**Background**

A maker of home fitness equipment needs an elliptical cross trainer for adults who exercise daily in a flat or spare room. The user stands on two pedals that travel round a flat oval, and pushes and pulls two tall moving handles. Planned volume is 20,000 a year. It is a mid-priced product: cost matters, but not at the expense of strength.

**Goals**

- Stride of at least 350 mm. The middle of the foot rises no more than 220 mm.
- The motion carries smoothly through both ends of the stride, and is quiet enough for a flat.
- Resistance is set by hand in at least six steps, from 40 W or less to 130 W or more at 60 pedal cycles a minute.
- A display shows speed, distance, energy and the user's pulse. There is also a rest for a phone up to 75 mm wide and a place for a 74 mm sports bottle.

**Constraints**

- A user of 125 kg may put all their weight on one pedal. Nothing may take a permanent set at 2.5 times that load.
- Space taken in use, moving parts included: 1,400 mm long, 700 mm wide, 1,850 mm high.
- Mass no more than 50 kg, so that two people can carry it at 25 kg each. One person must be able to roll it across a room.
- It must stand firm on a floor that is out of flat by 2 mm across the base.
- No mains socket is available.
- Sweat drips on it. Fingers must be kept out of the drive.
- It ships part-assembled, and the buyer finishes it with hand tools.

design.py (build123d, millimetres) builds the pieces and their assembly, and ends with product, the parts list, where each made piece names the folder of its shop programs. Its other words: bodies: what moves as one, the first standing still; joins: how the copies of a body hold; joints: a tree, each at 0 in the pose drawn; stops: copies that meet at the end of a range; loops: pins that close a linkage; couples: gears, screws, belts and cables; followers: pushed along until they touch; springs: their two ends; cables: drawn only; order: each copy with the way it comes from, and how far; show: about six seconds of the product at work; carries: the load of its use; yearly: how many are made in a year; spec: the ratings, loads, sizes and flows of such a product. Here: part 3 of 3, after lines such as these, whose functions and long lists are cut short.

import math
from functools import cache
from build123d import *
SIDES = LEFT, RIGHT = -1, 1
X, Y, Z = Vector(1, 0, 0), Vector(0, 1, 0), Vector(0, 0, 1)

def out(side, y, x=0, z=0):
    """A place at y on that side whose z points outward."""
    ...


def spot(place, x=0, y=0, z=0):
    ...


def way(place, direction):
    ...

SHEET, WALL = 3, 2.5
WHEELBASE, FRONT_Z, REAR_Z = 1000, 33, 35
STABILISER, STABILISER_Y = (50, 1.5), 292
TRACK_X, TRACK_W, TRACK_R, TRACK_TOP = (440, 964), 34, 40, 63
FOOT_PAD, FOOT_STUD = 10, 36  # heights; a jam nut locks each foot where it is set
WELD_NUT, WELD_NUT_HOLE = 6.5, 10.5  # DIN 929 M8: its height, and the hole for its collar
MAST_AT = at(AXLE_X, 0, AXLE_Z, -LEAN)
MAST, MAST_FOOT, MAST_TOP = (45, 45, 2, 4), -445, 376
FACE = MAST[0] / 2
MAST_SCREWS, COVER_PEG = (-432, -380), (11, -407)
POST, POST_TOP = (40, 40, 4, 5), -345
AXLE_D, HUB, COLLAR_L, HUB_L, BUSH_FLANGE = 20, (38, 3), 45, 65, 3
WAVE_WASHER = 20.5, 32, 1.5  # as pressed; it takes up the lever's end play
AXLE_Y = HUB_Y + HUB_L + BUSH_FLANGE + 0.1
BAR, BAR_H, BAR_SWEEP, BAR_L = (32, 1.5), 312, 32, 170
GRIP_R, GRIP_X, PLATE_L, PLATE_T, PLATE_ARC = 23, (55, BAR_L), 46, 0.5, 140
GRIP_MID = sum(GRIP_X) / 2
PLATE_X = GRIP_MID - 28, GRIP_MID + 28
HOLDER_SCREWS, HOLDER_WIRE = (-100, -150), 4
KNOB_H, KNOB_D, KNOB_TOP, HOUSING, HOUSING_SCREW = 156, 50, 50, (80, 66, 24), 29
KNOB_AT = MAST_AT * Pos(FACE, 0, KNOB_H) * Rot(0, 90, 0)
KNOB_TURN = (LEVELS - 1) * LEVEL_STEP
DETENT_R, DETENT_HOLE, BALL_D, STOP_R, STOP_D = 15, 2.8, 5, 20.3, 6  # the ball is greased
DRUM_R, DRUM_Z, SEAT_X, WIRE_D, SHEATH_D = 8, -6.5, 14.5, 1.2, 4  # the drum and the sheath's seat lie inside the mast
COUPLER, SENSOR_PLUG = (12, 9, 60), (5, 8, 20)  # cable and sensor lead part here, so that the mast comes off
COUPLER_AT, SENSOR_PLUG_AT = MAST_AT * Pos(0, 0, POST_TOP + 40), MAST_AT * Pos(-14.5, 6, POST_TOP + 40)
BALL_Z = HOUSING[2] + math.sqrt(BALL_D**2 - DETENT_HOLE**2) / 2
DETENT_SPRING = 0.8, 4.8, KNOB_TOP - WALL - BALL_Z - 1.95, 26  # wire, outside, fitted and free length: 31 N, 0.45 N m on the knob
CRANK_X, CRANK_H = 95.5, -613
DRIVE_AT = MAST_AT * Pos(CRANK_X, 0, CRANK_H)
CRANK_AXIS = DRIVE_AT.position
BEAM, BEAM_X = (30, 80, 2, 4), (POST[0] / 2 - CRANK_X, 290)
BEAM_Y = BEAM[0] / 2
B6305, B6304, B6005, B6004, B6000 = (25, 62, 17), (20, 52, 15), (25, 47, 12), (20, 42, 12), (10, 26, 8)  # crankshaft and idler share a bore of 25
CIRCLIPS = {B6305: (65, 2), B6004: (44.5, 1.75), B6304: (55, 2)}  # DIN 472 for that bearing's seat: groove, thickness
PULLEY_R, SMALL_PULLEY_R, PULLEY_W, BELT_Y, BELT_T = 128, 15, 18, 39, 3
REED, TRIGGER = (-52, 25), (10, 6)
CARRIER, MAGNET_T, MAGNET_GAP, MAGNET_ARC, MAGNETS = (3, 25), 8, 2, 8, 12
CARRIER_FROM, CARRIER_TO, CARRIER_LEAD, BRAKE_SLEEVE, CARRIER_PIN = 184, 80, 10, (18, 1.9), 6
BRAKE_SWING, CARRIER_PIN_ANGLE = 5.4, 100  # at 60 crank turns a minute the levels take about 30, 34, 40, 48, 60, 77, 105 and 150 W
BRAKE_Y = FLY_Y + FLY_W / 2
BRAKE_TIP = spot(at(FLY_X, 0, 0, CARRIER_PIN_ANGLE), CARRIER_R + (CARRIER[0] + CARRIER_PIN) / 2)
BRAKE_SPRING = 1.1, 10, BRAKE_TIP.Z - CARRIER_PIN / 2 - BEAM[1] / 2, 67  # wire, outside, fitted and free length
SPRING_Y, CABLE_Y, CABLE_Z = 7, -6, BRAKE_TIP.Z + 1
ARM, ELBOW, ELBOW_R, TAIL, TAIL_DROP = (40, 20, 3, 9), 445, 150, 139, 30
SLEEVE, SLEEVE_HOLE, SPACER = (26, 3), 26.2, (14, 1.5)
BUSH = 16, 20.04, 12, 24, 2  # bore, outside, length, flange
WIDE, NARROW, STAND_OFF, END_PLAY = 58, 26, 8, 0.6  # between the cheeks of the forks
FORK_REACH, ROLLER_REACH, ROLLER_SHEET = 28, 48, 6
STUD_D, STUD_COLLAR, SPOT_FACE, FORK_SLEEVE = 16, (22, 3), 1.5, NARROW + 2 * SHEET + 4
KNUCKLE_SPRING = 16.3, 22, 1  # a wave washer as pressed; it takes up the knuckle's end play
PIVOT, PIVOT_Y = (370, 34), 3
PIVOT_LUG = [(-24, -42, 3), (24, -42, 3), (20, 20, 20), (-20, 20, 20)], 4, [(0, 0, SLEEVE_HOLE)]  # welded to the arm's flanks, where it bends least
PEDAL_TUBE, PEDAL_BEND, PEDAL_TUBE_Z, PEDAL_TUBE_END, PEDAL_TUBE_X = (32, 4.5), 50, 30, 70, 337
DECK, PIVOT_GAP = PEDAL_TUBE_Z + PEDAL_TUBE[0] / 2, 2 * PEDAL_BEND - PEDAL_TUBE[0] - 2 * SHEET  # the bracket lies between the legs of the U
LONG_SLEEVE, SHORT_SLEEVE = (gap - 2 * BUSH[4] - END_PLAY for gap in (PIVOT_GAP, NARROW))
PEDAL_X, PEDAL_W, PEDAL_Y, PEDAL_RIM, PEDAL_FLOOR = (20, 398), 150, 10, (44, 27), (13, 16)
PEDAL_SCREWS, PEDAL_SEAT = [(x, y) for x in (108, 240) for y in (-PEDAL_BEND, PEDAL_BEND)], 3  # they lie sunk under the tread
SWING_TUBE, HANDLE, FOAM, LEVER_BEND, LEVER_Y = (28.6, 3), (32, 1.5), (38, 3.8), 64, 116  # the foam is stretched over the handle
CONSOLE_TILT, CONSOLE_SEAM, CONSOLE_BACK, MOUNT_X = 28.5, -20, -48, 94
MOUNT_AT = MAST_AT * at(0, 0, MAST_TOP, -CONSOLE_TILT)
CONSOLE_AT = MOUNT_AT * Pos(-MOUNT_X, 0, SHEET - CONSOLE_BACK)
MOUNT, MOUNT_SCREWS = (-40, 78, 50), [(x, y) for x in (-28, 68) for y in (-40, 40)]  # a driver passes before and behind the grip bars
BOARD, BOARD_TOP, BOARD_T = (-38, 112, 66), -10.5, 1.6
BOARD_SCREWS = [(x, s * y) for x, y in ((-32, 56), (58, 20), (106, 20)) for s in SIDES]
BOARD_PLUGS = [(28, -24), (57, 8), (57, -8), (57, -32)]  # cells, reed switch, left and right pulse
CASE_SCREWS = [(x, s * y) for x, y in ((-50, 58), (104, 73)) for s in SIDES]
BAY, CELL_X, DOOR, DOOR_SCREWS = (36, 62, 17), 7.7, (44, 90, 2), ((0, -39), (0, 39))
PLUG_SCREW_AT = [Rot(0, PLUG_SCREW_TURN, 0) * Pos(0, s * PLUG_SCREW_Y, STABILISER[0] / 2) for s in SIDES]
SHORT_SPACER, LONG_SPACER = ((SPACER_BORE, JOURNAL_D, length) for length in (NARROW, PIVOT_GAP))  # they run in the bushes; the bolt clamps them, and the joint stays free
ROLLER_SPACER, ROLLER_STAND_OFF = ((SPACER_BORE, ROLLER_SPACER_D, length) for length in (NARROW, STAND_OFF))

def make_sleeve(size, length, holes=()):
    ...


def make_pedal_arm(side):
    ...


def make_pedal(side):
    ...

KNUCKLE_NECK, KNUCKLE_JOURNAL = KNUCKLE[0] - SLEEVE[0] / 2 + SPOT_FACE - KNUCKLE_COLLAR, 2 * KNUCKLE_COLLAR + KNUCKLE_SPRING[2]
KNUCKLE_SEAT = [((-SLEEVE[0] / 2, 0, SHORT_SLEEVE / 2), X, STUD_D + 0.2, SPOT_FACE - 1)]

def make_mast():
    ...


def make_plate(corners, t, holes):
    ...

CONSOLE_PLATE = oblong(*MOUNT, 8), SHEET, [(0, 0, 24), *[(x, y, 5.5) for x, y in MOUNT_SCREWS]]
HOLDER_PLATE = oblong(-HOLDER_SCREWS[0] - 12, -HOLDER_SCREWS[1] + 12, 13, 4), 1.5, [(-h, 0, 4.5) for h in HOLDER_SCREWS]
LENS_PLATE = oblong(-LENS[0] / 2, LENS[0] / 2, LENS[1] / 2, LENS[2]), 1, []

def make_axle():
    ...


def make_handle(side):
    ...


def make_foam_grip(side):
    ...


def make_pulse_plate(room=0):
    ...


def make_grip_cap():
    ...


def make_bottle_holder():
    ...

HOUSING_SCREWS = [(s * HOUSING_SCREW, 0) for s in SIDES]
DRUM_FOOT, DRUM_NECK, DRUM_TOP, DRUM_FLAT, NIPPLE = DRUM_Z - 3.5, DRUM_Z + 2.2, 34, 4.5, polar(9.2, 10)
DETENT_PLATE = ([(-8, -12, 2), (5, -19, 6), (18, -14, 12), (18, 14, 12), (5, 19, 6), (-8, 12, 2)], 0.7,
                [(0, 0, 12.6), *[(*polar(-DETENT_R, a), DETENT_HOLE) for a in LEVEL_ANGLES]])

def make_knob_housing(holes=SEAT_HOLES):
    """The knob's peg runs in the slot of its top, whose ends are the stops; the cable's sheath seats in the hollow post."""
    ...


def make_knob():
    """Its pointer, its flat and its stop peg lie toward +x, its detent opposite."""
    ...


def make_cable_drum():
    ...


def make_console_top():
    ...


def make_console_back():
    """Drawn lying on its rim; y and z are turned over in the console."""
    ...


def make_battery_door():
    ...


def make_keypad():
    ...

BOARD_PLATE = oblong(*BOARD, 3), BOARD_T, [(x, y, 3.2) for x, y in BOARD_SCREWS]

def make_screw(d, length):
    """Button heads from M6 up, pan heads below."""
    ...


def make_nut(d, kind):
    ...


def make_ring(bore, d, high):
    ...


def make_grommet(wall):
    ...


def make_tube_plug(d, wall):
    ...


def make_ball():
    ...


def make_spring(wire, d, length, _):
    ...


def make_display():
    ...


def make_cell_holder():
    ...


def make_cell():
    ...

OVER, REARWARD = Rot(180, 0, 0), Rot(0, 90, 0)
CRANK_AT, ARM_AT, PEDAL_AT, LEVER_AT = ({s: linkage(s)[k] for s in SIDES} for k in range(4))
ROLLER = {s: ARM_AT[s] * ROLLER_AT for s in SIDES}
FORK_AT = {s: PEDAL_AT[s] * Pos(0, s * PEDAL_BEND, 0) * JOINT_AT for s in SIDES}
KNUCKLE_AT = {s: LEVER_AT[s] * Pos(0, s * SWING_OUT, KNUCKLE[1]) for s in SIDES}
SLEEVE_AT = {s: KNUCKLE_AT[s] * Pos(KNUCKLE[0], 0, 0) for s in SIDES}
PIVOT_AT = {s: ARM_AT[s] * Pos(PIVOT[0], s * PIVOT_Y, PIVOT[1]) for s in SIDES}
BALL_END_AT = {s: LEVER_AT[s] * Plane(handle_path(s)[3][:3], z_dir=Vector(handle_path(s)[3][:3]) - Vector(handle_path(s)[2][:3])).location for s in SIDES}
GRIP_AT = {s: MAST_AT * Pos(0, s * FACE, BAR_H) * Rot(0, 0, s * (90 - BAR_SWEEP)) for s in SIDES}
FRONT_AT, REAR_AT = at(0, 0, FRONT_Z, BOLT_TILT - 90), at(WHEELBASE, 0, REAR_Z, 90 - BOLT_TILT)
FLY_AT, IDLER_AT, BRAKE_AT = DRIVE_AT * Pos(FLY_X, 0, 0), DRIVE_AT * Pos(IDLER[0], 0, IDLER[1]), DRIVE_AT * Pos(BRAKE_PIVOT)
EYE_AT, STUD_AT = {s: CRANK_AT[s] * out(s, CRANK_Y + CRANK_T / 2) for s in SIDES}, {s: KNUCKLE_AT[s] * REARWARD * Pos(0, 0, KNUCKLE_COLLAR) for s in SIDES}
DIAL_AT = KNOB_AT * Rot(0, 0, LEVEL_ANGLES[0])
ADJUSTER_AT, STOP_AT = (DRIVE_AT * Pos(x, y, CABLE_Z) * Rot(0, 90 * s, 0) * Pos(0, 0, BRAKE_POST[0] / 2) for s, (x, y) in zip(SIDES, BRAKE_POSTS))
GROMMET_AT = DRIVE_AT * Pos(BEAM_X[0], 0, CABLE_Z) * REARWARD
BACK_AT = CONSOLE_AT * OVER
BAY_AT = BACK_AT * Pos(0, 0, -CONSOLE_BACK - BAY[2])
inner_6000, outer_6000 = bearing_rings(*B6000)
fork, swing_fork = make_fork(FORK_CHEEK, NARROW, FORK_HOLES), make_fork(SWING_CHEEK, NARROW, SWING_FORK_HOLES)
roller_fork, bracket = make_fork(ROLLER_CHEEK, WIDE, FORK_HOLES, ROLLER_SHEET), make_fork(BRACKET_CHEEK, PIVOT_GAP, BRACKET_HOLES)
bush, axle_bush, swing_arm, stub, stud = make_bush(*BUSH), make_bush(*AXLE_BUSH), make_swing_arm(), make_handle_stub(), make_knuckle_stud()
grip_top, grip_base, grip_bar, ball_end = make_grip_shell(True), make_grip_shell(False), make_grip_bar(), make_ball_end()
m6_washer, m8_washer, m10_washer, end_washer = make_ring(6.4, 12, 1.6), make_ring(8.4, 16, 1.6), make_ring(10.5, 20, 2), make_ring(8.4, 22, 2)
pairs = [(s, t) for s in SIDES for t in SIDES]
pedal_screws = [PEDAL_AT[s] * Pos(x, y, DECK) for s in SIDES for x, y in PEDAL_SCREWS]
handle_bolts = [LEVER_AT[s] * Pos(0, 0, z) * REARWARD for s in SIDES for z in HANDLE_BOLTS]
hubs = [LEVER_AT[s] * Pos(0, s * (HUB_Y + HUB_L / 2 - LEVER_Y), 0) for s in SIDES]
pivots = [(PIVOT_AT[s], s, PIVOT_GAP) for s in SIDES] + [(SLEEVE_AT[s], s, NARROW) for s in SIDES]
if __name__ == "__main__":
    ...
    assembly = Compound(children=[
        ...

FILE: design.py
        *[ROLLER[s] * out(t, NARROW / 2) * inner_6000 for s, t in pairs],  # Roller inner ring
        *[ROLLER[s] * out(t, NARROW / 2) * outer_6000 for s, t in pairs],  # Roller outer ring

        *[ROLLER[s] * out(t, NARROW / 2 + B6000[2]) * make_ring(*ROLLER_STAND_OFF) for s, t in pairs],  # Stand-off
        *[ROLLER[s] * out(s, -NARROW / 2) * make_ring(*ROLLER_SPACER) for s in SIDES],  # Roller spacer

        *[ROLLER[s] * out(-s, WIDE / 2 + ROLLER_SHEET) * make_screw(10, 85) for s in SIDES],  # Roller bolt
        *[ROLLER[s] * out(s, WIDE / 2 + ROLLER_SHEET) * make_nut(10, "lock") for s in SIDES],  # Roller nut
        *[ARM_AT[s] * out(LEFT, y, *PIVOT) * make_plate(*PIVOT_LUG) for s in SIDES for y in (ARM[1] / 2, -ARM[1] / 2 - PIVOT_LUG[1])],  # Pivot lug
        *[PIVOT_AT[s] * out(s, -LONG_SLEEVE / 2) * make_sleeve(SLEEVE, LONG_SLEEVE) for s in SIDES],  # Pivot sleeve
        *[SLEEVE_AT[s] * out(s, -SHORT_SLEEVE / 2) * make_sleeve(SLEEVE, SHORT_SLEEVE, KNUCKLE_SEAT) for s in SIDES],  # Knuckle sleeve
        *[place * out(t, (gap - END_PLAY) / 2 - BUSH[4]) * bush for place, s, gap in pivots for t in SIDES],  # Pivot bush
        *[PIVOT_AT[s] * out(s, -PIVOT_GAP / 2) * make_ring(*LONG_SPACER) for s in SIDES],  # Long spacer
        *[SLEEVE_AT[s] * out(s, -NARROW / 2) * make_ring(*SHORT_SPACER) for s in SIDES],  # Short spacer
        *[PIVOT_AT[s] * out(s, PIVOT_GAP / 2 + SHEET) * make_screw(10, 85) for s in SIDES],  # Pivot bolt
        *[PIVOT_AT[s] * out(-s, PIVOT_GAP / 2 + SHEET) * make_nut(10, "lock") for s in SIDES],  # Pivot nut
        *[SLEEVE_AT[s] * out(-s, NARROW / 2 + SHEET) * make_screw(10, 45) for s in SIDES],  # Fork bolt
        *[SLEEVE_AT[s] * out(s, NARROW / 2 + SHEET) * make_nut(10, "lock") for s in SIDES],  # Fork nut
        PEDAL_AT[LEFT] * make_pedal_arm(LEFT),  # Left pedal arm
        PEDAL_AT[RIGHT] * make_pedal_arm(RIGHT),  # Right pedal arm
        *[PEDAL_AT[s] * bracket for s in SIDES],  # Pedal bracket
        *[FORK_AT[s] * fork for s in SIDES],  # Fork
        *[PEDAL_AT[s] * Pos(PEDAL_TUBE_END, -s * PEDAL_BEND, PEDAL_TUBE_Z) * Rot(0, -90, 0) * make_tube_plug(*PEDAL_TUBE) for s in SIDES],  # Arm plug
        PEDAL_AT[LEFT] * Pos(0, -PEDAL_Y, DECK) * make_pedal(LEFT),  # Left pedal
        PEDAL_AT[RIGHT] * Pos(0, PEDAL_Y, DECK) * make_pedal(RIGHT),  # Right pedal
        *[place * Pos(0, 0, PEDAL_SEAT) * m6_washer for place in pedal_screws],  # Pedal washer
        *[place * Pos(0, 0, PEDAL_SEAT + 1.6) * make_screw(6, 45) for place in pedal_screws],  # Pedal screw
        *[place * Pos(0, 0, -PEDAL_TUBE[0]) * OVER * make_nut(6, "lock") for place in pedal_screws],  # Pedal nut
        MAST_AT * make_mast(),  # Mast
        *[MAST_AT * out(s, FACE, 0, BAR_H) * make_grommet(MAST[2]) for s in SIDES],  # Mast grommet
        *[MAST_AT * out(s, FACE, 0, h) * m8_washer for s in SIDES for h in MAST_SCREWS],  # Mast washer
        *[MAST_AT * out(s, FACE + 1.6, 0, h) * make_screw(8, 20) for s in SIDES for h in MAST_SCREWS],  # Mast screw
        *[MAST_AT * out(s, FACE) * make_sleeve(HUB, COLLAR_L) for s in SIDES],  # Axle collar
        *[MAST_AT * out(s, FACE + COLLAR_L) * axle_bush for s in SIDES],  # Axle bush
        MAST_AT * out(RIGHT, 0) * make_axle(),  # Axle
        *[MAST_AT * out(s, FACE + COLLAR_L + BUSH_FLANGE) * make_ring(*WAVE_WASHER) for s in SIDES],  # Wave washer
        *[MAST_AT * out(s, AXLE_Y) * make_ring(8.4, 28, 2) for s in SIDES],  # Axle washer
        *[MAST_AT * out(s, AXLE_Y + 2) * make_screw(8, 20) for s in SIDES],  # Axle screw
        *[place * out(RIGHT, -HUB_L / 2) * make_sleeve(HUB, HUB_L) for place in hubs],  # Lever hub
        *[place * out(t, HUB_L / 2) * axle_bush for place in hubs for t in SIDES],  # Axle bush
        *[LEVER_AT[s] * Rot(0, 0, 90 - 90 * s) * swing_arm for s in SIDES],  # Swing arm
        *[LEVER_AT[s] * stub for s in SIDES],  # Handle stub
        *[KNUCKLE_AT[s] * Rot(0, 0, 90) * swing_fork for s in SIDES],  # Swing fork
        *[KNUCKLE_AT[s] * REARWARD * Pos(0, 0, -FORK_SLEEVE / 2) * make_sleeve(SLEEVE, FORK_SLEEVE) for s in SIDES],  # Fork sleeve
        *[KNUCKLE_AT[s] * Rot(0, 90 * t, 0) * Pos(0, 0, FORK_SLEEVE / 2) * bush for s, t in pairs],  # Pivot bush
        *[STUD_AT[s] * stud for s in SIDES],  # Knuckle stud
        *[STUD_AT[s] * Pos(0, 0, -KNUCKLE_JOURNAL) * make_ring(*KNUCKLE_SPRING) for s in SIDES],  # Knuckle wave washer
        *[STUD_AT[s] * OVER * Pos(0, 0, KNUCKLE_JOURNAL) * end_washer for s in SIDES],  # Knuckle washer
        *[STUD_AT[s] * OVER * Pos(0, 0, KNUCKLE_JOURNAL + 2) * make_screw(8, 20) for s in SIDES],  # Knuckle screw
        LEVER_AT[LEFT] * make_handle(LEFT),  # Left handle
        LEVER_AT[RIGHT] * make_handle(RIGHT),  # Right handle
        LEVER_AT[LEFT] * make_foam_grip(LEFT),  # Left foam grip
        LEVER_AT[RIGHT] * make_foam_grip(RIGHT),  # Right foam grip
        *[BALL_END_AT[s] * ball_end for s in SIDES],  # Ball end
        *[b * Pos(0, 0, HANDLE[0] / 2) * make_screw(8, 45) for b in handle_bolts],  # Handle bolt
        *[b * OVER * Pos(0, 0, HANDLE[0] / 2) * m8_washer for b in handle_bolts],  # Handle washer
        *[b * OVER * Pos(0, 0, HANDLE[0] / 2 + 1.6) * make_nut(8, "lock") for b in handle_bolts],  # Handle nut
        *[GRIP_AT[s] * Rot(90 - 90 * s, 0, 0) * grip_bar for s in SIDES],  # Grip bar
        *[GRIP_AT[s] * grip_top for s in SIDES],  # Grip top
        *[GRIP_AT[s] * OVER * grip_base for s in SIDES],  # Grip base
        *[GRIP_AT[s] * Pos(BAR_L, 0, 0) * REARWARD * make_grip_cap() for s in SIDES],  # Grip cap
        *[GRIP_AT[s] * OVER * Pos(GRIP_MID, 0, BAR[0] / 2 + 3) * make_screw(2.9, 32) for s in SIDES],  # Grip screw
        *[GRIP_AT[s] * Pos(x, 0, 0) * Rot(0, 0, 90) * make_pulse_plate() for s in SIDES for x in PLATE_X],  # Pulse plate
        MAST_AT * Pos(FACE, 0, 0) * REARWARD * make_plate(*HOLDER_PLATE),  # Holder plate
        MAST_AT * make_bottle_holder(),  # Bottle holder
        *[MAST_AT * Pos(FACE + 1.5, 0, h) * REARWARD * make_screw(4.2, 13) for h in HOLDER_SCREWS],  # Holder screw
        KNOB_AT * make_knob_housing(),  # Knob housing
        KNOB_AT * Pos(0, 0, HOUSING[2] - DETENT_PLATE[1]) * make_plate(*DETENT_PLATE),  # Detent plate
        *[KNOB_AT * Pos(x, y, -2 * FACE) * OVER * make_screw(4.2, 60) for x, y in HOUSING_SCREWS],  # Housing screw
        DIAL_AT * make_knob(),  # Knob
        DIAL_AT * make_cable_drum(),  # Cable drum
        DIAL_AT * Pos(0, 0, DRUM_TOP - 2) * OVER * make_screw(2.9, 9.5),  # Knob screw
        DIAL_AT * Pos(-DETENT_R, 0, BALL_Z) * make_ball(),  # Detent ball
        DIAL_AT * Pos(-DETENT_R, 0, KNOB_TOP - WALL) * OVER * make_spring(*DETENT_SPRING),  # Detent spring
        MOUNT_AT * make_plate(*CONSOLE_PLATE),  # Console plate
        *[MOUNT_AT * Pos(x, y) * OVER * make_screw(5, 10) for x, y in MOUNT_SCREWS],  # Console screw
        *[MOUNT_AT * Pos(x, y, SHEET) * OVER * make_sleeve((6, 0.5), -8) for x, y in MOUNT_SCREWS],  # Insert
        CONSOLE_AT * make_console_top(),  # Console top
        BACK_AT * make_console_back(),  # Console back
        *[BACK_AT * Pos(x, y, WALL - CONSOLE_SEAM) * make_screw(2.9, 13) for x, y in CASE_SCREWS],  # Case screw
        CONSOLE_AT * Pos(0, 0, -1) * make_plate(*LENS_PLATE),  # Lens
        CONSOLE_AT * make_keypad(),  # Keypad
        CONSOLE_AT * Pos(0, 0, BOARD_TOP - BOARD_T) * make_plate(*BOARD_PLATE),  # Board
        CONSOLE_AT * Pos(0, 0, BOARD_TOP) * make_display(),  # Display
        *[CONSOLE_AT * Pos(x, y, BOARD_TOP - BOARD_T) * OVER * make_screw(2.9, 9.5) for x, y in BOARD_SCREWS],  # Board screw
        BAY_AT * make_cell_holder(),  # Cell holder
        *[BAY_AT * out(s, -25.15, s * CELL_X, 8.35) * make_cell() for s in SIDES],  # Cell
        BACK_AT * Pos(0, 0, -CONSOLE_BACK) * make_battery_door(),  # Battery door
        *[BACK_AT * Pos(x, y, DOOR[2] - CONSOLE_BACK) * make_screw(2.9, 9.5) for x, y in DOOR_SCREWS],  # Door screw
    ])


# ---- The product

def copies(name, *numbers):
    return [f"{name}-{n}" for n in numbers or (1,)]


def own(side, name, each=1, first=1):
    """That side's copies of a piece, of which each side has so many."""
    start = first + each * (side == RIGHT)
    return copies(name, *range(start, start + each))


def put(names, direction, travel=100):
    return {"put": copies(names) if isinstance(names, str) else names, "from": direction, "travel": travel}


def one_by_one(names, direction, travel=100):
    return [put([name], direction, travel) for name in names]


def group(name, first, *steps):
    return {"group": name, "steps": [{"put": first}, *steps]}


PAINT, ZINC, GREY, DARK = "light grey paint", "zinc steel", "#d8dadc plastic", "#3a3d42 plastic"
MADE = {
    ("mild steel S235", PAINT): "Spine, Front saddle, Rear saddle, Cross tube, Post, Leg, Crank hub, Bearing hub, Brake post, Front stabiliser, "
    "Rear stabiliser, Mast, Axle collar, Grip bar, Console plate, Lever hub, Arm head, Pivot sleeve, Knuckle sleeve, Fork sleeve, Roller fork, Idler boss, Jack lug",
    ("structural steel S355", PAINT): "Crank, Roller arm, Fork, Swing fork, Pedal bracket, Left pedal arm, Right pedal arm, Swing arm, Handle stub, "
    "Left handle, Right handle, Beam, Rail, Pivot lug",
    ("mild steel S235", "black paint"): "Bottle holder, Holder plate",
    ("mild steel S235", ZINC): "Magnet carrier, Brake sleeve, Idler arm",
    ("structural steel S355", ZINC): "Brake spacer, Crush sleeve",
    ("mild steel S235", "blackened steel"): "Flange, Idler spacer, Crank spacer, Crank collar, Flywheel spacer, Flywheel collar, Head spacer",
    ("structural steel S355", "blackened steel"): "Crankshaft",
    ("cold-heading steel C10C", PAINT): "Knuckle stud",
    ("steel C45", "blackened steel"): "Flywheel shaft, Axle, Short spacer, Long spacer, Roller spacer, Stand-off",
    ("alloy steel 42CrMo4", "blackened steel"): "Crank pin",  # quenched and tempered as sold
    ("cast iron", "black paint"): "Flywheel",
    ("spring steel", "steel"): "Brake spring, Detent spring, Detent plate",
    ("sintered bronze", "bronze"): "Axle bush",
    ("stainless steel 304", "stainless steel"): "Pulse plate",
    ("aluminium 6063-T6", "aluminium"): "Track",
    ("aluminium 1050-H14", "aluminium"): "Brake ring",
    ("ABS", GREY): "Left shroud, Right shroud, Left mast cover, Right mast cover, Hub cover, Console top, Console back, Battery door, Knob",
    ("ABS", DARK): "Knob housing, Grip top, Grip base, Grip cap, Ball end",
    ("PP", DARK): "Wheel, Wheel plug",
    ("PP-GF30", DARK): "Left pedal, Right pedal",
    ("rubber EPDM", "black rubber"): "Levelling cap",
    ("PA6-GF30", DARK): "Pulley",
    ("acetal (POM)", GREY): "Roller, Cable drum",
    ("foam", "black foam"): "Left foam grip, Right foam grip",
    ("silicone", "black rubber"): "Keypad",
    ("PC", "clear"): "Lens",
    ("FR4", "green"): "Board",
}
STANDARD = {
    "ISO7380 M10x85": "Pivot bolt, Roller bolt", "ISO7380 M10x80": "Brake bolt", "ISO7380 M10x45": "Fork bolt", "ISO7380 M8x45": "Handle bolt",
    "ISO7380 M10x65 with locking patch": "Stabiliser bolt", "ISO7380 M8x20 with locking patch": "Flywheel screw, Crank screw, Mast screw, Axle screw, Knuckle screw",
    "ISO7380 M10x30 with locking patch": "Idler pivot bolt", "ISO7380 M8x45 with locking patch": "Jack screw", "ISO7380 M8x35 with locking patch": "Idler bolt",
    "ISO4762 M8x30 with locking patch": "Pinch screw", "ISO7045 M4x10 with locking patch": "Hub cover screw",
    "ISO7380 M6x12 with locking patch": "Pulley screw", "ISO7045 M5x10 with locking patch": "Console screw, Ring screw",
    "ISO7380 M6x45": "Pedal screw", "ISO7380 M6x30": "Stop screw", "ISO7045 M4x16 with locking patch": "Post screw",
    "TAPPING 4.2x60": "Housing screw", "TAPPING 4.2x22": "Shroud screw, Cover screw", "TAPPING 4.2x16": "Wheel screw",
    "TAPPING 4.2x13": "Plug screw, Track screw, Holder screw",
    "TAPPING 2.9x32": "Grip screw", "TAPPING 2.9x13": "Case screw", "TAPPING 2.9x9.5": "Knob screw, Board screw, Door screw",
    "DIN1587 M10": "Dome nut", "ISO4035 M8": "Foot jam nut", "ISO4035 M6": "Jam nut",
    "ISO7040 M10": "Brake nut, Roller nut, Pivot nut, Fork nut", "ISO7040 M8": "Handle nut", "ISO7040 M6": "Pedal nut",
    "ISO7089 M10": "Brake washer", "ISO7089 M8": "Mast washer, Handle washer", "ISO7089 M6": "Pulley washer, Pedal washer",
    "BEARING 6004": "Hub inner ring, Hub outer ring", "BEARING 6304": "Head inner ring, Head outer ring",
    "BEARING 6305": "Crank inner ring, Crank outer ring", "BEARING 6005": "Idler inner ring, Idler outer ring", "BEARING 6000": "Roller inner ring, Roller outer ring",
    "MAGNET 10x6": "Trigger magnet", "BALL 5": "Detent ball", "INSERT M5x8": "Insert", "CELL AA": "Cell",
}

UNITS = {
    "Stabiliser washer": ("washer 10.5 x 25 x 1.5", "steel", ZINC), "Wheel washer": ("washer DIN 9021 4.3 x 12", "steel", ZINC),
    "Crank washer": ("washer 8.4 x 27 x 2.5", "steel", ZINC), "Flywheel washer": ("washer 8.4 x 22 x 2", "steel", ZINC),
    "Axle washer": ("washer 8.4 x 28 x 2", "steel", ZINC), "Idler washer": ("washer 8.4 x 30 x 3", "steel", ZINC),
    "Shaft washer": ("washer 8.4 x 30 x 3", "steel", ZINC), "Knuckle washer": ("washer 8.4 x 22 x 2", "steel", ZINC),
    "Wave washer": ("wave washer 20.5 x 32 x 0.4, free height 3", "spring steel", "blackened steel"),
    "Knuckle wave washer": ("wave washer 16.3 x 22 x 0.4, free height 2", "spring steel", "blackened steel"),
    "Foot nut": ("weld nut DIN 929 M8", "steel", PAINT), "Mast nut": ("weld nut DIN 929 M8", "steel", PAINT),
    **{f"{name} circlip": (f"circlip DIN 472 {b[1]} x {CIRCLIPS[b][1]}", "spring steel", "blackened steel") for name, b in (("Crank", B6305), ("Hub", B6004), ("Head", B6304))},
    "Key": ("parallel key DIN 6885 A 5 x 5 x 18", "steel", "steel"), "Crank key": ("parallel key DIN 6885 A 8 x 7 x 25", "steel", "steel"),
    "Cable coupler": ("Bowden cable coupler, slotted, with hook", "steel", ZINC), "Sensor plug": ("in-line plug and socket, 2 poles", "PA6", "black plastic"),
    "Carrier pin": ("clevis pin ISO 2341 A 6 x 60, mild steel, unplated", "steel", ZINC), "Adjuster": ("cable adjuster M6 x 25, slotted", "brass", "brass"),
    "Pivot bush": ("sintered flanged bush 16 x 20 x 12", "sintered bronze", "bronze"),
    "Post grommet": ("grommet 8 x 12, for a wall of 4", "rubber", "black rubber"), "Mast grommet": ("grommet 8 x 12, for a wall of 2", "rubber", "black rubber"),
    "Foot": ("levelling foot 42, stud M8", "PA6", "black plastic"),
    "Rail plug": ("ribbed tube plug 38", "HDPE", DARK), "Arm plug": ("ribbed tube plug 32", "HDPE", DARK),
    "Belt": ("ribbed belt 6PJ 955", "rubber", "black rubber"), "Brake magnet": ("ferrite arc magnet Y35 25 x 17 x 8", "ferrite", "dark grey paint"),
    "Reed switch": ("reed sensor 8 x 38, 10 mA", "PA6", "black plastic"), "Display": ("LCD module I2C 3 V 0.001 W, 91 x 50, with solder pins", "glass", "#aab5a2 plastic"),
    "Cell holder": ("cell holder 2 x AA with leads", "ABS", "black plastic"),
}
pieces = {name: {"folder": name.lower().replace(" ", "_").replace("-", "_"), "material": material, "finish": finish}
          for (material, finish), names in MADE.items() for name in names.split(", ")}
pieces |= {name: {"bought": size} for size, names in STANDARD.items() for name in names.split(", ")}
pieces |= {name: {"bought": size, "material": material, "finish": finish} for name, (size, material, finish) in UNITS.items()}
pieces["Foot"]["threads"] = [{"male": True, "d": 8, "pitch": 1.25, "from": [0, 0, FOOT_PAD], "to": [0, 0, FOOT_STUD]}]
pieces["Adjuster"]["threads"] = [{"male": True, "d": 6, "pitch": 1, "from": [0, 0, 0], "to": [0, 0, -25]}]
for name in ("Crank", "Hub", "Head"):
    pieces[f"{name} circlip"]["flexible"] = True
for name in ("Foot nut", "Mast nut"):
    pieces[name]["threads"] = [{"male": False, "d": 8, "pitch": 1.25, "from": [0, 0, 0], "to": [0, 0, WELD_NUT]}]

MAST_UP, MAST_REAR, CONSOLE_UP, NAME = way(MAST_AT, Z), way(MAST_AT, X), way(CONSOLE_AT, Z), {LEFT: "Left", RIGHT: "Right"}
FOUR = 1, 2, 3, 4

BRAKE_MAGNETS = copies("Brake magnet", *range(1, MAGNETS + 1))
bodies = {
    "frame": copies("Spine"),
    "crank": ["Crankshaft-1", "Flange-1", "Pulley-1", "Trigger magnet-1", "Crank spacer-1", "Crank collar-1"]
    + [c for name in ("Pulley screw", "Pulley washer", "Crank screw", "Head inner ring", "Hub cover screw") for c in copies(name, *FOUR)]
    + [c for name in ("Crank inner ring", "Crank", "Crank key", "Pinch screw", "Shaft washer", "Crank pin", "Head spacer", "Crank washer", "Hub cover")
       for c in copies(name, 1, 2)],
    "flywheel": ["Flywheel-1", "Flywheel shaft-1", "Key-1", "Flywheel washer-1", "Flywheel screw-1", "Flywheel spacer-1", "Flywheel collar-1", *copies("Hub inner ring", 1, 2),
                 "Brake ring-1", *copies("Ring screw", *FOUR)],
    "idler": copies("Idler outer ring", 1, 2),
    "brake": ["Magnet carrier-1", "Brake sleeve-1", "Carrier pin-1", *BRAKE_MAGNETS],
    "knob": ["Knob-1", "Cable drum-1", "Knob screw-1", "Detent spring-1"],
    "detent": ["Detent ball-1"],
}
joints = [
    {"name": "crank", "type": "hinge", "on": "frame", "moves": "crank", "at": CRANK_AXIS, "axis": -Y},
    {"name": "flywheel", "type": "hinge", "on": "frame", "moves": "flywheel", "at": FLY_AT.position, "axis": -Y},
    {"name": "idler", "type": "hinge", "on": "frame", "moves": "idler", "at": spot(IDLER_AT, 0, BELT_Y), "axis": -Y},
    {"name": "knob", "type": "hinge", "on": "frame", "moves": "knob", "at": KNOB_AT.position, "axis": MAST_REAR, "range": [0, KNOB_TURN],
     "holds_by": ["Detent ball-1", "Detent plate-1"]},
    {"name": "detent", "type": "slide", "on": "knob", "moves": "detent", "at": spot(DIAL_AT, -DETENT_R, 0, BALL_Z), "axis": MAST_REAR, "range": [0, 1]},
    {"name": "brake", "type": "hinge", "on": "frame", "moves": "brake", "at": spot(BRAKE_AT, 0, -BRAKE_Y), "axis": -Y, "range": [0, BRAKE_SWING]},
]
loops, couples, followers = [], [], [{"joint": "detent", "between": ["Detent ball-1", "Detent plate-1"], "toward": -1}]
joins = [[a, b, "weld"] for a, others in {  # MIG welds; the holder's wire and the mast's nuts are resistance-welded
    "Spine-1": ["Front saddle-1", "Rear saddle-1", "Cross tube-1", "Cross tube-2", "Post-1", "Leg-1"],
    "Beam-1": ["Post-1", "Leg-1", "Crank hub-1", "Bearing hub-1", "Idler boss-1", "Jack lug-1", *copies("Brake post", 1, 2)], "Post-1": copies("Mast nut", *FOUR),
    "Mast-1": ["Console plate-1", "Axle collar-1", "Axle collar-2", "Grip bar-1", "Grip bar-2"],
    "Crankshaft-1": ["Flange-1"], "Magnet carrier-1": ["Brake sleeve-1", "Carrier pin-1"], "Bottle holder-1": ["Holder plate-1"]}.items() for b in others]
joins += [[hub, c, "press"] for hub, ring in (("Crank hub-1", "Crank outer ring"), ("Bearing hub-1", "Hub outer ring")) for c in copies(ring, 1, 2)]
joins += [["Magnet carrier-1", c, "glue"] for c in BRAKE_MAGNETS]  # two north and two south by turns, so that the field reaches across the open gap
joins += [["Console back-1", c, "press"] for c in copies("Insert", *FOUR)]  # the knurled inserts are melted in
joins += [["Pulley-1", "Trigger magnet-1", "glue"], ["Beam-1", "Reed switch-1", "glue"],
          ["Console top-1", "Lens-1", "glue"], ["Board-1", "Display-1", "solder"], ["Console back-1", "Cell holder-1", "glue"]]

BASE_RAILS, BASE_FITTINGS, MAST_FITTINGS, LINKAGE, GROUPS = [], [], [], [], []
for s in SIDES:
    Side, side, outward = NAME[s], NAME[s].lower(), s * Y
    one, two = lambda name, first=1: own(s, name, 1, first)[0], lambda name, first=1: own(s, name, 2, first)
    arm, lever, pedal, grip = ARM_AT[s], LEVER_AT[s], PEDAL_AT[s], GRIP_AT[s]
    pedal_arm, handle, foam, tread = f"{Side} pedal arm-1", f"{Side} handle-1", f"{Side} foam grip-1", f"{Side} pedal-1"
    pedal_washers, pedal_screws, pedal_nuts = (own(s, f"Pedal {name}", 4) for name in ("washer", "screw", "nut"))
    bodies[f"{side} arm"] = [one("Roller arm"), one("Arm head"), one("Roller fork"), one("Pivot sleeve"), one("Roller bolt"), one("Roller nut"), one("Roller spacer"),
                             *two("Pivot lug"), *two("Head circlip"), *two("Head outer ring"), *two("Roller inner ring"), *two("Stand-off"), *two("Pivot bush")]
    bodies[f"{side} roller"] = [one("Roller"), *two("Roller outer ring")]
    bodies[f"{side} pedal"] = [pedal_arm, tread, one("Pedal bracket"), one("Fork"), one("Arm plug"), one("Long spacer"), one("Short spacer"),
                               one("Pivot bolt"), one("Pivot nut"), one("Fork bolt"), one("Fork nut"), *pedal_washers, *pedal_screws, *pedal_nuts]
    bodies[f"{side} lever"] = [one("Lever hub"), one("Swing arm"), one("Handle stub"), one("Swing fork"), one("Fork sleeve"), handle, foam, one("Ball end"),
                               *two("Pivot bush", 9), *two("Axle bush", 3), *two("Handle bolt"), *two("Handle washer"), *two("Handle nut")]
    bodies[f"{side} knuckle"] = [one("Knuckle stud"), one("Knuckle sleeve"), one("Knuckle wave washer"), one("Knuckle washer"), one("Knuckle screw"), *two("Pivot bush", 5)]
    bodies[f"{side} wheel"] = [one("Wheel")]
    joints += [{"name": f"{side} {name}", "type": "hinge", "on": on, "moves": f"{side} {name}", "at": place, "axis": -Y} for name, on, place in (
        ("arm", "crank", arm.position), ("pedal", f"{side} arm", pedal.position),
        ("lever", "frame", lever.position), ("wheel", "frame", (0, s * STABILISER_Y, FRONT_Z)))]
    joints += [{"name": f"{side} knuckle", "type": "hinge", "on": f"{side} lever", "moves": f"{side} knuckle", "at": KNUCKLE_AT[s].position, "axis": way(lever, X)}]
    loops += [{"between": [f"{side} pedal", f"{side} knuckle"], "at": SLEEVE_AT[s].position, "axis": Y},
              {"between": [f"{side} arm", f"{side} roller"], "at": ROLLER[s].position, "axis": Y}]
    joints += [{"name": f"{side} roller", "type": "turn-slide", "on": "frame", "moves": f"{side} roller",
                "at": ROLLER[s].position, "axis": X, "about": Y, "lifts_off": True,
                "range": [x - ROLLER[s].position.X for x in TRACK_X]}]
    couples += [{"follows": f"{side} roller.turn", "drive": f"{side} roller.slide", "between": [one("Roller"), one("Track")], "friction": True}]
    joins += [[a, b, "weld"] for a, others in {
        one("Rail"): [one("Cross tube"), "Rear saddle-1", one("Foot nut")], one("Pivot sleeve"): two("Pivot lug"), one("Swing fork"): [one("Fork sleeve")],
        one("Roller arm"): [one("Arm head"), *two("Pivot lug"), one("Roller fork")], pedal_arm: [one("Pedal bracket"), one("Fork")],
        one("Lever hub"): [one("Swing arm"), one("Handle stub")], one("Swing arm"): [one("Swing fork")], one("Knuckle stud"): [one("Knuckle sleeve")]}.items()
        for b in others]
    joins += [[a, b, "press"] for a, others in {
        one("Rail"): [one("Rail plug")], "Rear stabiliser-1": [one("Levelling cap")], one("Crank"): [one("Crank pin")],
        one("Arm head"): two("Head outer ring"), one("Roller"): two("Roller outer ring"), one("Pivot sleeve"): two("Pivot bush"),
        one("Knuckle sleeve"): two("Pivot bush", 5), one("Fork sleeve"): two("Pivot bush", 9),
        one("Lever hub"): two("Axle bush", 3), one("Axle collar"): [one("Axle bush")], pedal_arm: [one("Arm plug")], handle: [foam]}.items() for b in others]
    joins += [[one("Grip top"), c, "glue"] for c in two("Pulse plate")] + [[handle, one("Ball end"), "glue"], [one("Grip bar"), one("Grip cap"), "glue"]]
    joins += [[one("Crank"), "Crankshaft-1", "clamp"]]

    both_ends = lambda *names: [put([two(*name)[k] for name in names], t * Y, 40) for k, t in enumerate(SIDES)]
    BASE_RAILS += [put([one("Cross tube")], outward), put([one("Rail")], outward, 150), put([one("Foot nut")], -Z)]
    BASE_FITTINGS += [
        put([one("Wheel plug"), one("Levelling cap")], outward), put([one("Plug screw")], way(FRONT_AT * PLUG_SCREW_AT[0], Z), 30),
        *one_by_one([one("Wheel"), one("Wheel washer"), one("Wheel screw")], outward), *one_by_one([one("Foot jam nut"), one("Foot")], -Z, 40),
        put([one("Rail plug")], -X, 30), put([one("Track")], Z, 30), put(two("Track screw"), Z, 30)]
    GROUPS += [
        group(f"{side} crank", [one("Crank")], put([one("Crank pin")], -outward)),
        group(f"{side} roller", [one("Roller")], put([one("Roller spacer")], outward), *both_ends(("Roller inner ring",), ("Roller outer ring",)),
              *both_ends(("Stand-off",))),
        group(f"{side} arm", [one("Roller arm")], put([one("Arm head")], way(arm, -X)), *both_ends(("Pivot lug",)), put([one("Pivot sleeve")], outward),
              put([one("Roller fork")], way(ROLLER[s], -Z)), {"put": two("Head circlip"), "in_place": "opened"}, put([one("Head spacer")], outward),
              *both_ends(("Head inner ring",), ("Head outer ring",)), *both_ends(("Pivot bush",)), put([one("Long spacer")], outward),
              put([f"@{side} roller"], way(ROLLER[s], -Z)), put([one("Roller bolt")], -outward), put([one("Roller nut")], outward)),
        group(f"{side} knuckle", [one("Knuckle stud")], put([one("Knuckle sleeve")], way(lever, X)),
              *both_ends(("Pivot bush", 5)), put([one("Short spacer")], outward)),
        group(f"{side} swing arm", [one("Lever hub")], put([one("Swing arm")], way(lever, -Z)), put([one("Handle stub")], way(lever, Z)),
              put([one("Swing fork")], way(lever, -Z)), put([one("Fork sleeve")], way(lever, X)), *both_ends(("Axle bush", 3)),
              *[put([c], way(lever, t * X), 40) for c, t in zip(two("Pivot bush", 9), SIDES)], put([f"@{side} knuckle"], way(lever, X)),
              *one_by_one([one("Knuckle wave washer"), one("Knuckle washer"), one("Knuckle screw")], way(lever, -X))),
        group(f"{side} pedal", [pedal_arm], put([one("Pedal bracket")], way(pedal, Z)), put([one("Fork")], way(FORK_AT[s], -Z)),
              put([one("Arm plug")], way(pedal, -X), 30),
              put([tread], way(pedal, Z)), put(pedal_washers, way(pedal, Z)), put(pedal_screws, way(pedal, Z)), put(pedal_nuts, way(pedal, -Z))),
        # The foam is a straight extruded sleeve, blown on with air; it takes the handle's bend there
        group(f"{side} handle", [handle], {"put": [foam], "along": handle}, put([one("Ball end")], way(BALL_END_AT[s], Z))),
        group(f"{side} grip", [one("Grip top")], put(two("Pulse plate"), MAST_UP))]
    MAST_FITTINGS += [{"put": [one("Mast grommet")], "path": [-outward * (FACE - 1), MAST_UP * 100]}, put([one("Axle bush")], outward),
                      put([f"@{side} grip"], MAST_UP, 30), *one_by_one([one("Grip base"), one("Grip screw")], -MAST_UP, 50),
                      put([one("Grip cap")], way(grip, X))]
    LINKAGE += [
        put([one("Crank key")], way(EYE_AT[s], Y), 30), *one_by_one([f"@{side} crank", one("Shaft washer"), two("Crank screw")[0]], outward),
        put([one("Pinch screw")], way(EYE_AT[s], Y)), put([one("Hub cover")], outward), put(two("Hub cover screw"), outward, 30),
        put([f"@{side} arm"], outward, 150) | {"turn": {"at": arm.position, "axis": -Y, "angle": 3}},
        *one_by_one([one("Crank washer"), two("Crank screw")[1]], outward),
        *one_by_one([one("Wave washer"), f"@{side} swing arm", one("Axle washer"), one("Axle screw")], outward),
        put([f"@{side} pedal"], way(pedal, (1, 0, 1)), 150), put([one("Pivot bolt")], outward), put([one("Pivot nut")], -outward, 20),
        put([one("Fork bolt")], -outward, 50), put([one("Fork nut")], outward),
        put([f"@{side} handle"], way(lever, Z)), put(two("Handle bolt"), way(lever, X), 60), put(two("Handle washer"), way(lever, -X), 30),
        put(two("Handle nut"), way(lever, -X), 30)]

order = [  # the frame, the mast, the arms and the carrier are each coated after their welds, before anything is fitted to them
    group("post", ["Post-1"], *[put(copies("Mast nut", k, k + 2), MAST_UP) for k in (1, 2)]),
    group("beam", ["Beam-1"], put(["Crank hub-1", "Bearing hub-1", "Idler boss-1"], Y), put(["Jack lug-1", *copies("Brake post", 1, 2)], MAST_UP)),
    {"put": ["Spine-1"]}, put("Front saddle", -X), put("Rear saddle", X), *BASE_RAILS, put(["@post"], Z), put("Leg", Z), put(["@beam"], MAST_REAR + MAST_UP),
    put("Post grommet", MAST_REAR, 20),
    *[step for name, k, place in (("Front", 1, FRONT_AT), ("Rear", 3, REAR_AT)) for step in (
        group(name, [f"{name} stabiliser-1"], put(copies("Crush sleeve", k, k + 1), way(place, Z))), put([f"@{name}"], way(place, -Z)))],
    *[put(copies(name, k, k + 1), way(place, t * Z)) for k, place in ((1, FRONT_AT), (3, REAR_AT))
      for name, t in (("Stabiliser bolt", -1), ("Stabiliser washer", 1), ("Dome nut", 1))],
    *BASE_FITTINGS,
    {"put": copies("Crank circlip", 1, 2) + copies("Hub circlip", 1, 2), "in_place": "opened"}, put(["Crank spacer-1", "Flywheel spacer-1"], Y),
    *[put(own(s, f"{name} inner ring") + own(s, f"{name} outer ring"), s * Y, 30) for name in ("Crank", "Hub") for s in SIDES], put("Reed switch", Y),
    group("carrier", ["Magnet carrier-1"], put(["Brake sleeve-1", "Carrier pin-1"], Y), put(BRAKE_MAGNETS, -Y)),
    *one_by_one(["Brake spacer-1", "@carrier", "Brake washer-1", "Brake bolt-1"], -Y), put("Brake nut", Y), put("Brake spring", Y),
    *[put([name], s * MAST_REAR, 35) for s, names in zip(SIDES, (("Jam nut-1", "Adjuster-1"), ("Jam nut-2", "Stop screw-1"))) for name in names],
    group("idler", ["Idler arm-1"], put("Idler spacer", Y), *[put([f"Idler inner ring-{k}", f"Idler outer ring-{k}"], Y) for k in (1, 2)],
          *one_by_one(["Idler washer-1", "Idler bolt-1"], Y)),
    *one_by_one(["@idler", "Idler pivot bolt-1"], Y),
    group("crankshaft", ["Crankshaft-1"], put("Flange", Y), put("Pulley", Y), put(copies("Pulley washer", *FOUR), Y),
          put(copies("Pulley screw", *FOUR), Y), put("Trigger magnet", -Y)),
    put(["@crankshaft"], Y, 180), put("Flywheel shaft", Y), put(["Crank collar-1", "Flywheel collar-1"], -Y),
    group("flywheel", ["Flywheel-1"], put("Brake ring", Y), put(copies("Ring screw", *FOUR), Y)),
    put("Key", MAST_REAR, 30), *one_by_one(["@flywheel", "Flywheel washer-1", "Flywheel screw-1"], -Y),
    put("Belt", Y), put("Jack screw", MAST_UP, 60),  # the belt goes on slack, and is jacked to 250 N a strand
    *GROUPS,
    group("holder", ["Holder plate-1"], put("Bottle holder", MAST_REAR)),
    group("knob", ["Knob-1"], *one_by_one(["Detent spring-1", "Detent ball-1", "Detent plate-1", "Knob housing-1", "Cable drum-1", "Knob screw-1"], -MAST_REAR)),
    group("mast", ["Mast-1"], put("Console plate", CONSOLE_UP), *[put([one], s * Y) for s in SIDES for one in own(s, "Axle collar") + own(s, "Grip bar")],
          *MAST_FITTINGS, put("Axle", Y, 300),
          put(["@holder", "@knob"], MAST_REAR), put(copies("Holder screw", 1, 2), MAST_REAR, 25), put(copies("Housing screw", 1, 2), -MAST_REAR)),
    put("Right shroud", Y, 130), put(["Shroud screw-4", "Post screw-2"], Y), put("Left shroud", -Y, 130), put([*copies("Shroud screw", 1, 2, 3), "Post screw-1"], -Y),
    put(["Cable coupler-1", "Sensor plug-1"], MAST_UP),  # the mast is packed apart; its cables have the slack to be joined over the post
    put(["@mast"], MAST_UP, 130), *[put(own(s, name, 2), s * Y) for s in SIDES for name in ("Mast washer", "Mast screw")],
    put("Right mast cover", Y), put("Left mast cover", -Y), put("Cover screw", -Y),
    *LINKAGE,
    group("board", ["Board-1"], put("Display", CONSOLE_UP)),
    group("console back", ["Console back-1"], put(copies("Insert", *FOUR), -CONSOLE_UP), put("Cell holder", -CONSOLE_UP)),
    group("console", ["Console top-1"], put("Lens", CONSOLE_UP), *one_by_one(["Keypad-1", "@board"], -CONSOLE_UP), put(copies("Board screw", *range(1, 7)), -CONSOLE_UP),
          put(["@console back"], -CONSOLE_UP), put(copies("Case screw", *FOUR), -CONSOLE_UP)),
    put(["@console"], CONSOLE_UP), put(copies("Console screw", *FOUR), -CONSOLE_UP, 150),
    put(copies("Cell", 1, 2), -CONSOLE_UP, 30), put("Battery door", -CONSOLE_UP, 30), put(copies("Door screw", 1, 2), -CONSOLE_UP, 30),
]


def route(stops):
    """A cable's way along the frame, from stops of (place, point, direction)."""
    return [["frame", spot(place, *p), way(place, heading)] for place, p, heading in stops]


def strand(pin, *stops):
    return {"d": 1.2, "finish": ("red rubber", "black rubber")[pin], "through": route(stops)}


def lead(plug, pin, *stops):
    """A wire to a pin of the board's plug. Those from the mast have slack and an in-line plug under the console"""
    x, y = BOARD_PLUGS[plug]
    over_rib = [(CONSOLE_AT, (MOUNT_X + MOUNT_SCREWS[0][0], y + 2 * pin, CONSOLE_SEAM), -X)] * bool(plug)
    return strand(pin, *stops, *over_rib, (CONSOLE_AT, (x + 2 * pin, y, BOARD_TOP - BOARD_T), Z))


LEADS = []
for pin, t in enumerate(SIDES):
    contact = SENSOR_PLUG_AT, (0, t, SENSOR_PLUG[2] / 2), Z
    LEADS += [
        lead(0, pin, (BAY_AT, (t, BAY[1] / 2 - 6, 0), -Z)),
        strand(pin, (DRIVE_AT, (REED[0] + t, -BEAM_Y, REED[1]), -Y), (DRIVE_AT, (REED[0] + t, -BEAM_Y - 6, 60), Z), (GROMMET_AT, (2.7, 0.7 * t, 2), -Z),
               (GROMMET_AT, (2.7, 0.7 * t, -6), -Z), *[(MAST_AT, (-14.5, 6 + t, h), Z) for h in (MAST_FOOT, POST_TOP)], contact),
        lead(1, pin, contact, *[(MAST_AT, (-14.5, 6 + t, h), Z) for h in (-30, 30, BAR_H - 40)], (MOUNT_AT, (-4, t, 0), Z)),
        *[lead(2 + k, pin, *[(GRIP_AT[s], (PLATE_X[pin], 0, z), -Z) for z in (GRIP_R - PLATE_T, BAR[0] / 2 - 3)], *[(GRIP_AT[s], (GRIP_MID, 8, 0), -X)] * pin,
               (MAST_AT, (t, s * FACE, BAR_H), -s * Y), (MOUNT_AT, (t, s * 5, 0), Z)) for k, s in enumerate(SIDES)]]
UPPER_SHEATH = route([(KNOB_AT, (SEAT_X - 2, DRUM_R, DRUM_Z), X), (MAST_AT, (15, DRUM_R, -30), -Z), (COUPLER_AT, (0, 0, COUPLER[2] - 5), -Z)])
LOWER_SHEATH = route([(COUPLER_AT, (0, 0, 5), -Z), *[(MAST_AT, (-12, 0, h), -Z) for h in (POST_TOP - 10, CRANK_H + CABLE_Z + 28)],
                      (GROMMET_AT, (-1, 0, -2), Z), (ADJUSTER_AT, (0, 0, 14), -Z)])

WIRE = [["knob", spot(DIAL_AT, *NIPPLE, DRUM_Z), -MAST_UP], *route([(KNOB_AT, (0, DRUM_R, DRUM_Z), X)]), *UPPER_SHEATH, *LOWER_SHEATH, *route([(ADJUSTER_AT, (0, 0, -14), -Z)]),
        ["brake", spot(DRIVE_AT, BRAKE_TIP.X - CARRIER_PIN / 2, CABLE_Y, BRAKE_TIP.Z), MAST_REAR]]

product = {
    "name": "Elliptical cross trainer", "yearly": 20000, "pieces": pieces, "bodies": bodies, "joins": joins, "joints": joints, "loops": loops, "followers": followers,
    "couples": couples + [
        {"follows": "flywheel", "drive": "crank", "between": ["Flywheel shaft-1", "Pulley-1"], "belt": "Belt-1"},
        {"follows": "idler", "drive": "crank", "between": ["Idler outer ring-1", "Pulley-1"], "belt": "Belt-1", "crossed": True},
        {"follows": "brake", "drive": "knob", "ratio": BRAKE_SWING / KNOB_TURN, "cable": True}],
    "stops": [{"joint": "knob", "at": end, "between": ["Knob-1", "Knob housing-1"]} for end in (0, KNOB_TURN)]
    + [{"joint": "brake", "at": 0, "between": ["Carrier pin-1", "Stop screw-1"]}],
    "springs": [
        {"copy": "Brake spring-1", "from": ["frame", spot(DRIVE_AT, BRAKE_TIP.X, SPRING_Y, BEAM[1] / 2)],
         "to": ["brake", spot(DRIVE_AT, BRAKE_TIP.X, SPRING_Y, BEAM[1] / 2 + BRAKE_SPRING[2])]},
        {"copy": "Detent spring-1", "from": ["knob", spot(DIAL_AT, -DETENT_R, 0, KNOB_TOP - WALL)],
         "to": ["detent", spot(DIAL_AT, -DETENT_R, 0, KNOB_TOP - WALL - DETENT_SPRING[2])]}],
    "cables": [*LEADS, {"d": WIRE_D, "finish": "steel", "through": WIRE}, *[{"d": SHEATH_D, "finish": "black rubber", "through": c} for c in (UPPER_SHEATH, LOWER_SHEATH)]],
    "order": order,
    "carries": [{"on": ["Left pedal-1", "Right pedal-1"], "newtons": 1230}],
    "spec": {"volts": 3, "run_hours": 500, "loads": [{"on": f"{NAME[s]} pedal-1", "newtons": 1230, "way": -Z} for s in SIDES] + [{"joint": "crank", "newton_metres": 40}],
             "work": [{"drive": "knob", "by": "finger", "out": "brake", "travel": BRAKE_SWING}]},
    "show": [{"move": {"knob": KNOB_TURN * 4 / 7}, "seconds": 1}, {"move": {"crank": 1080}, "seconds": 5, "steady": True}],
}
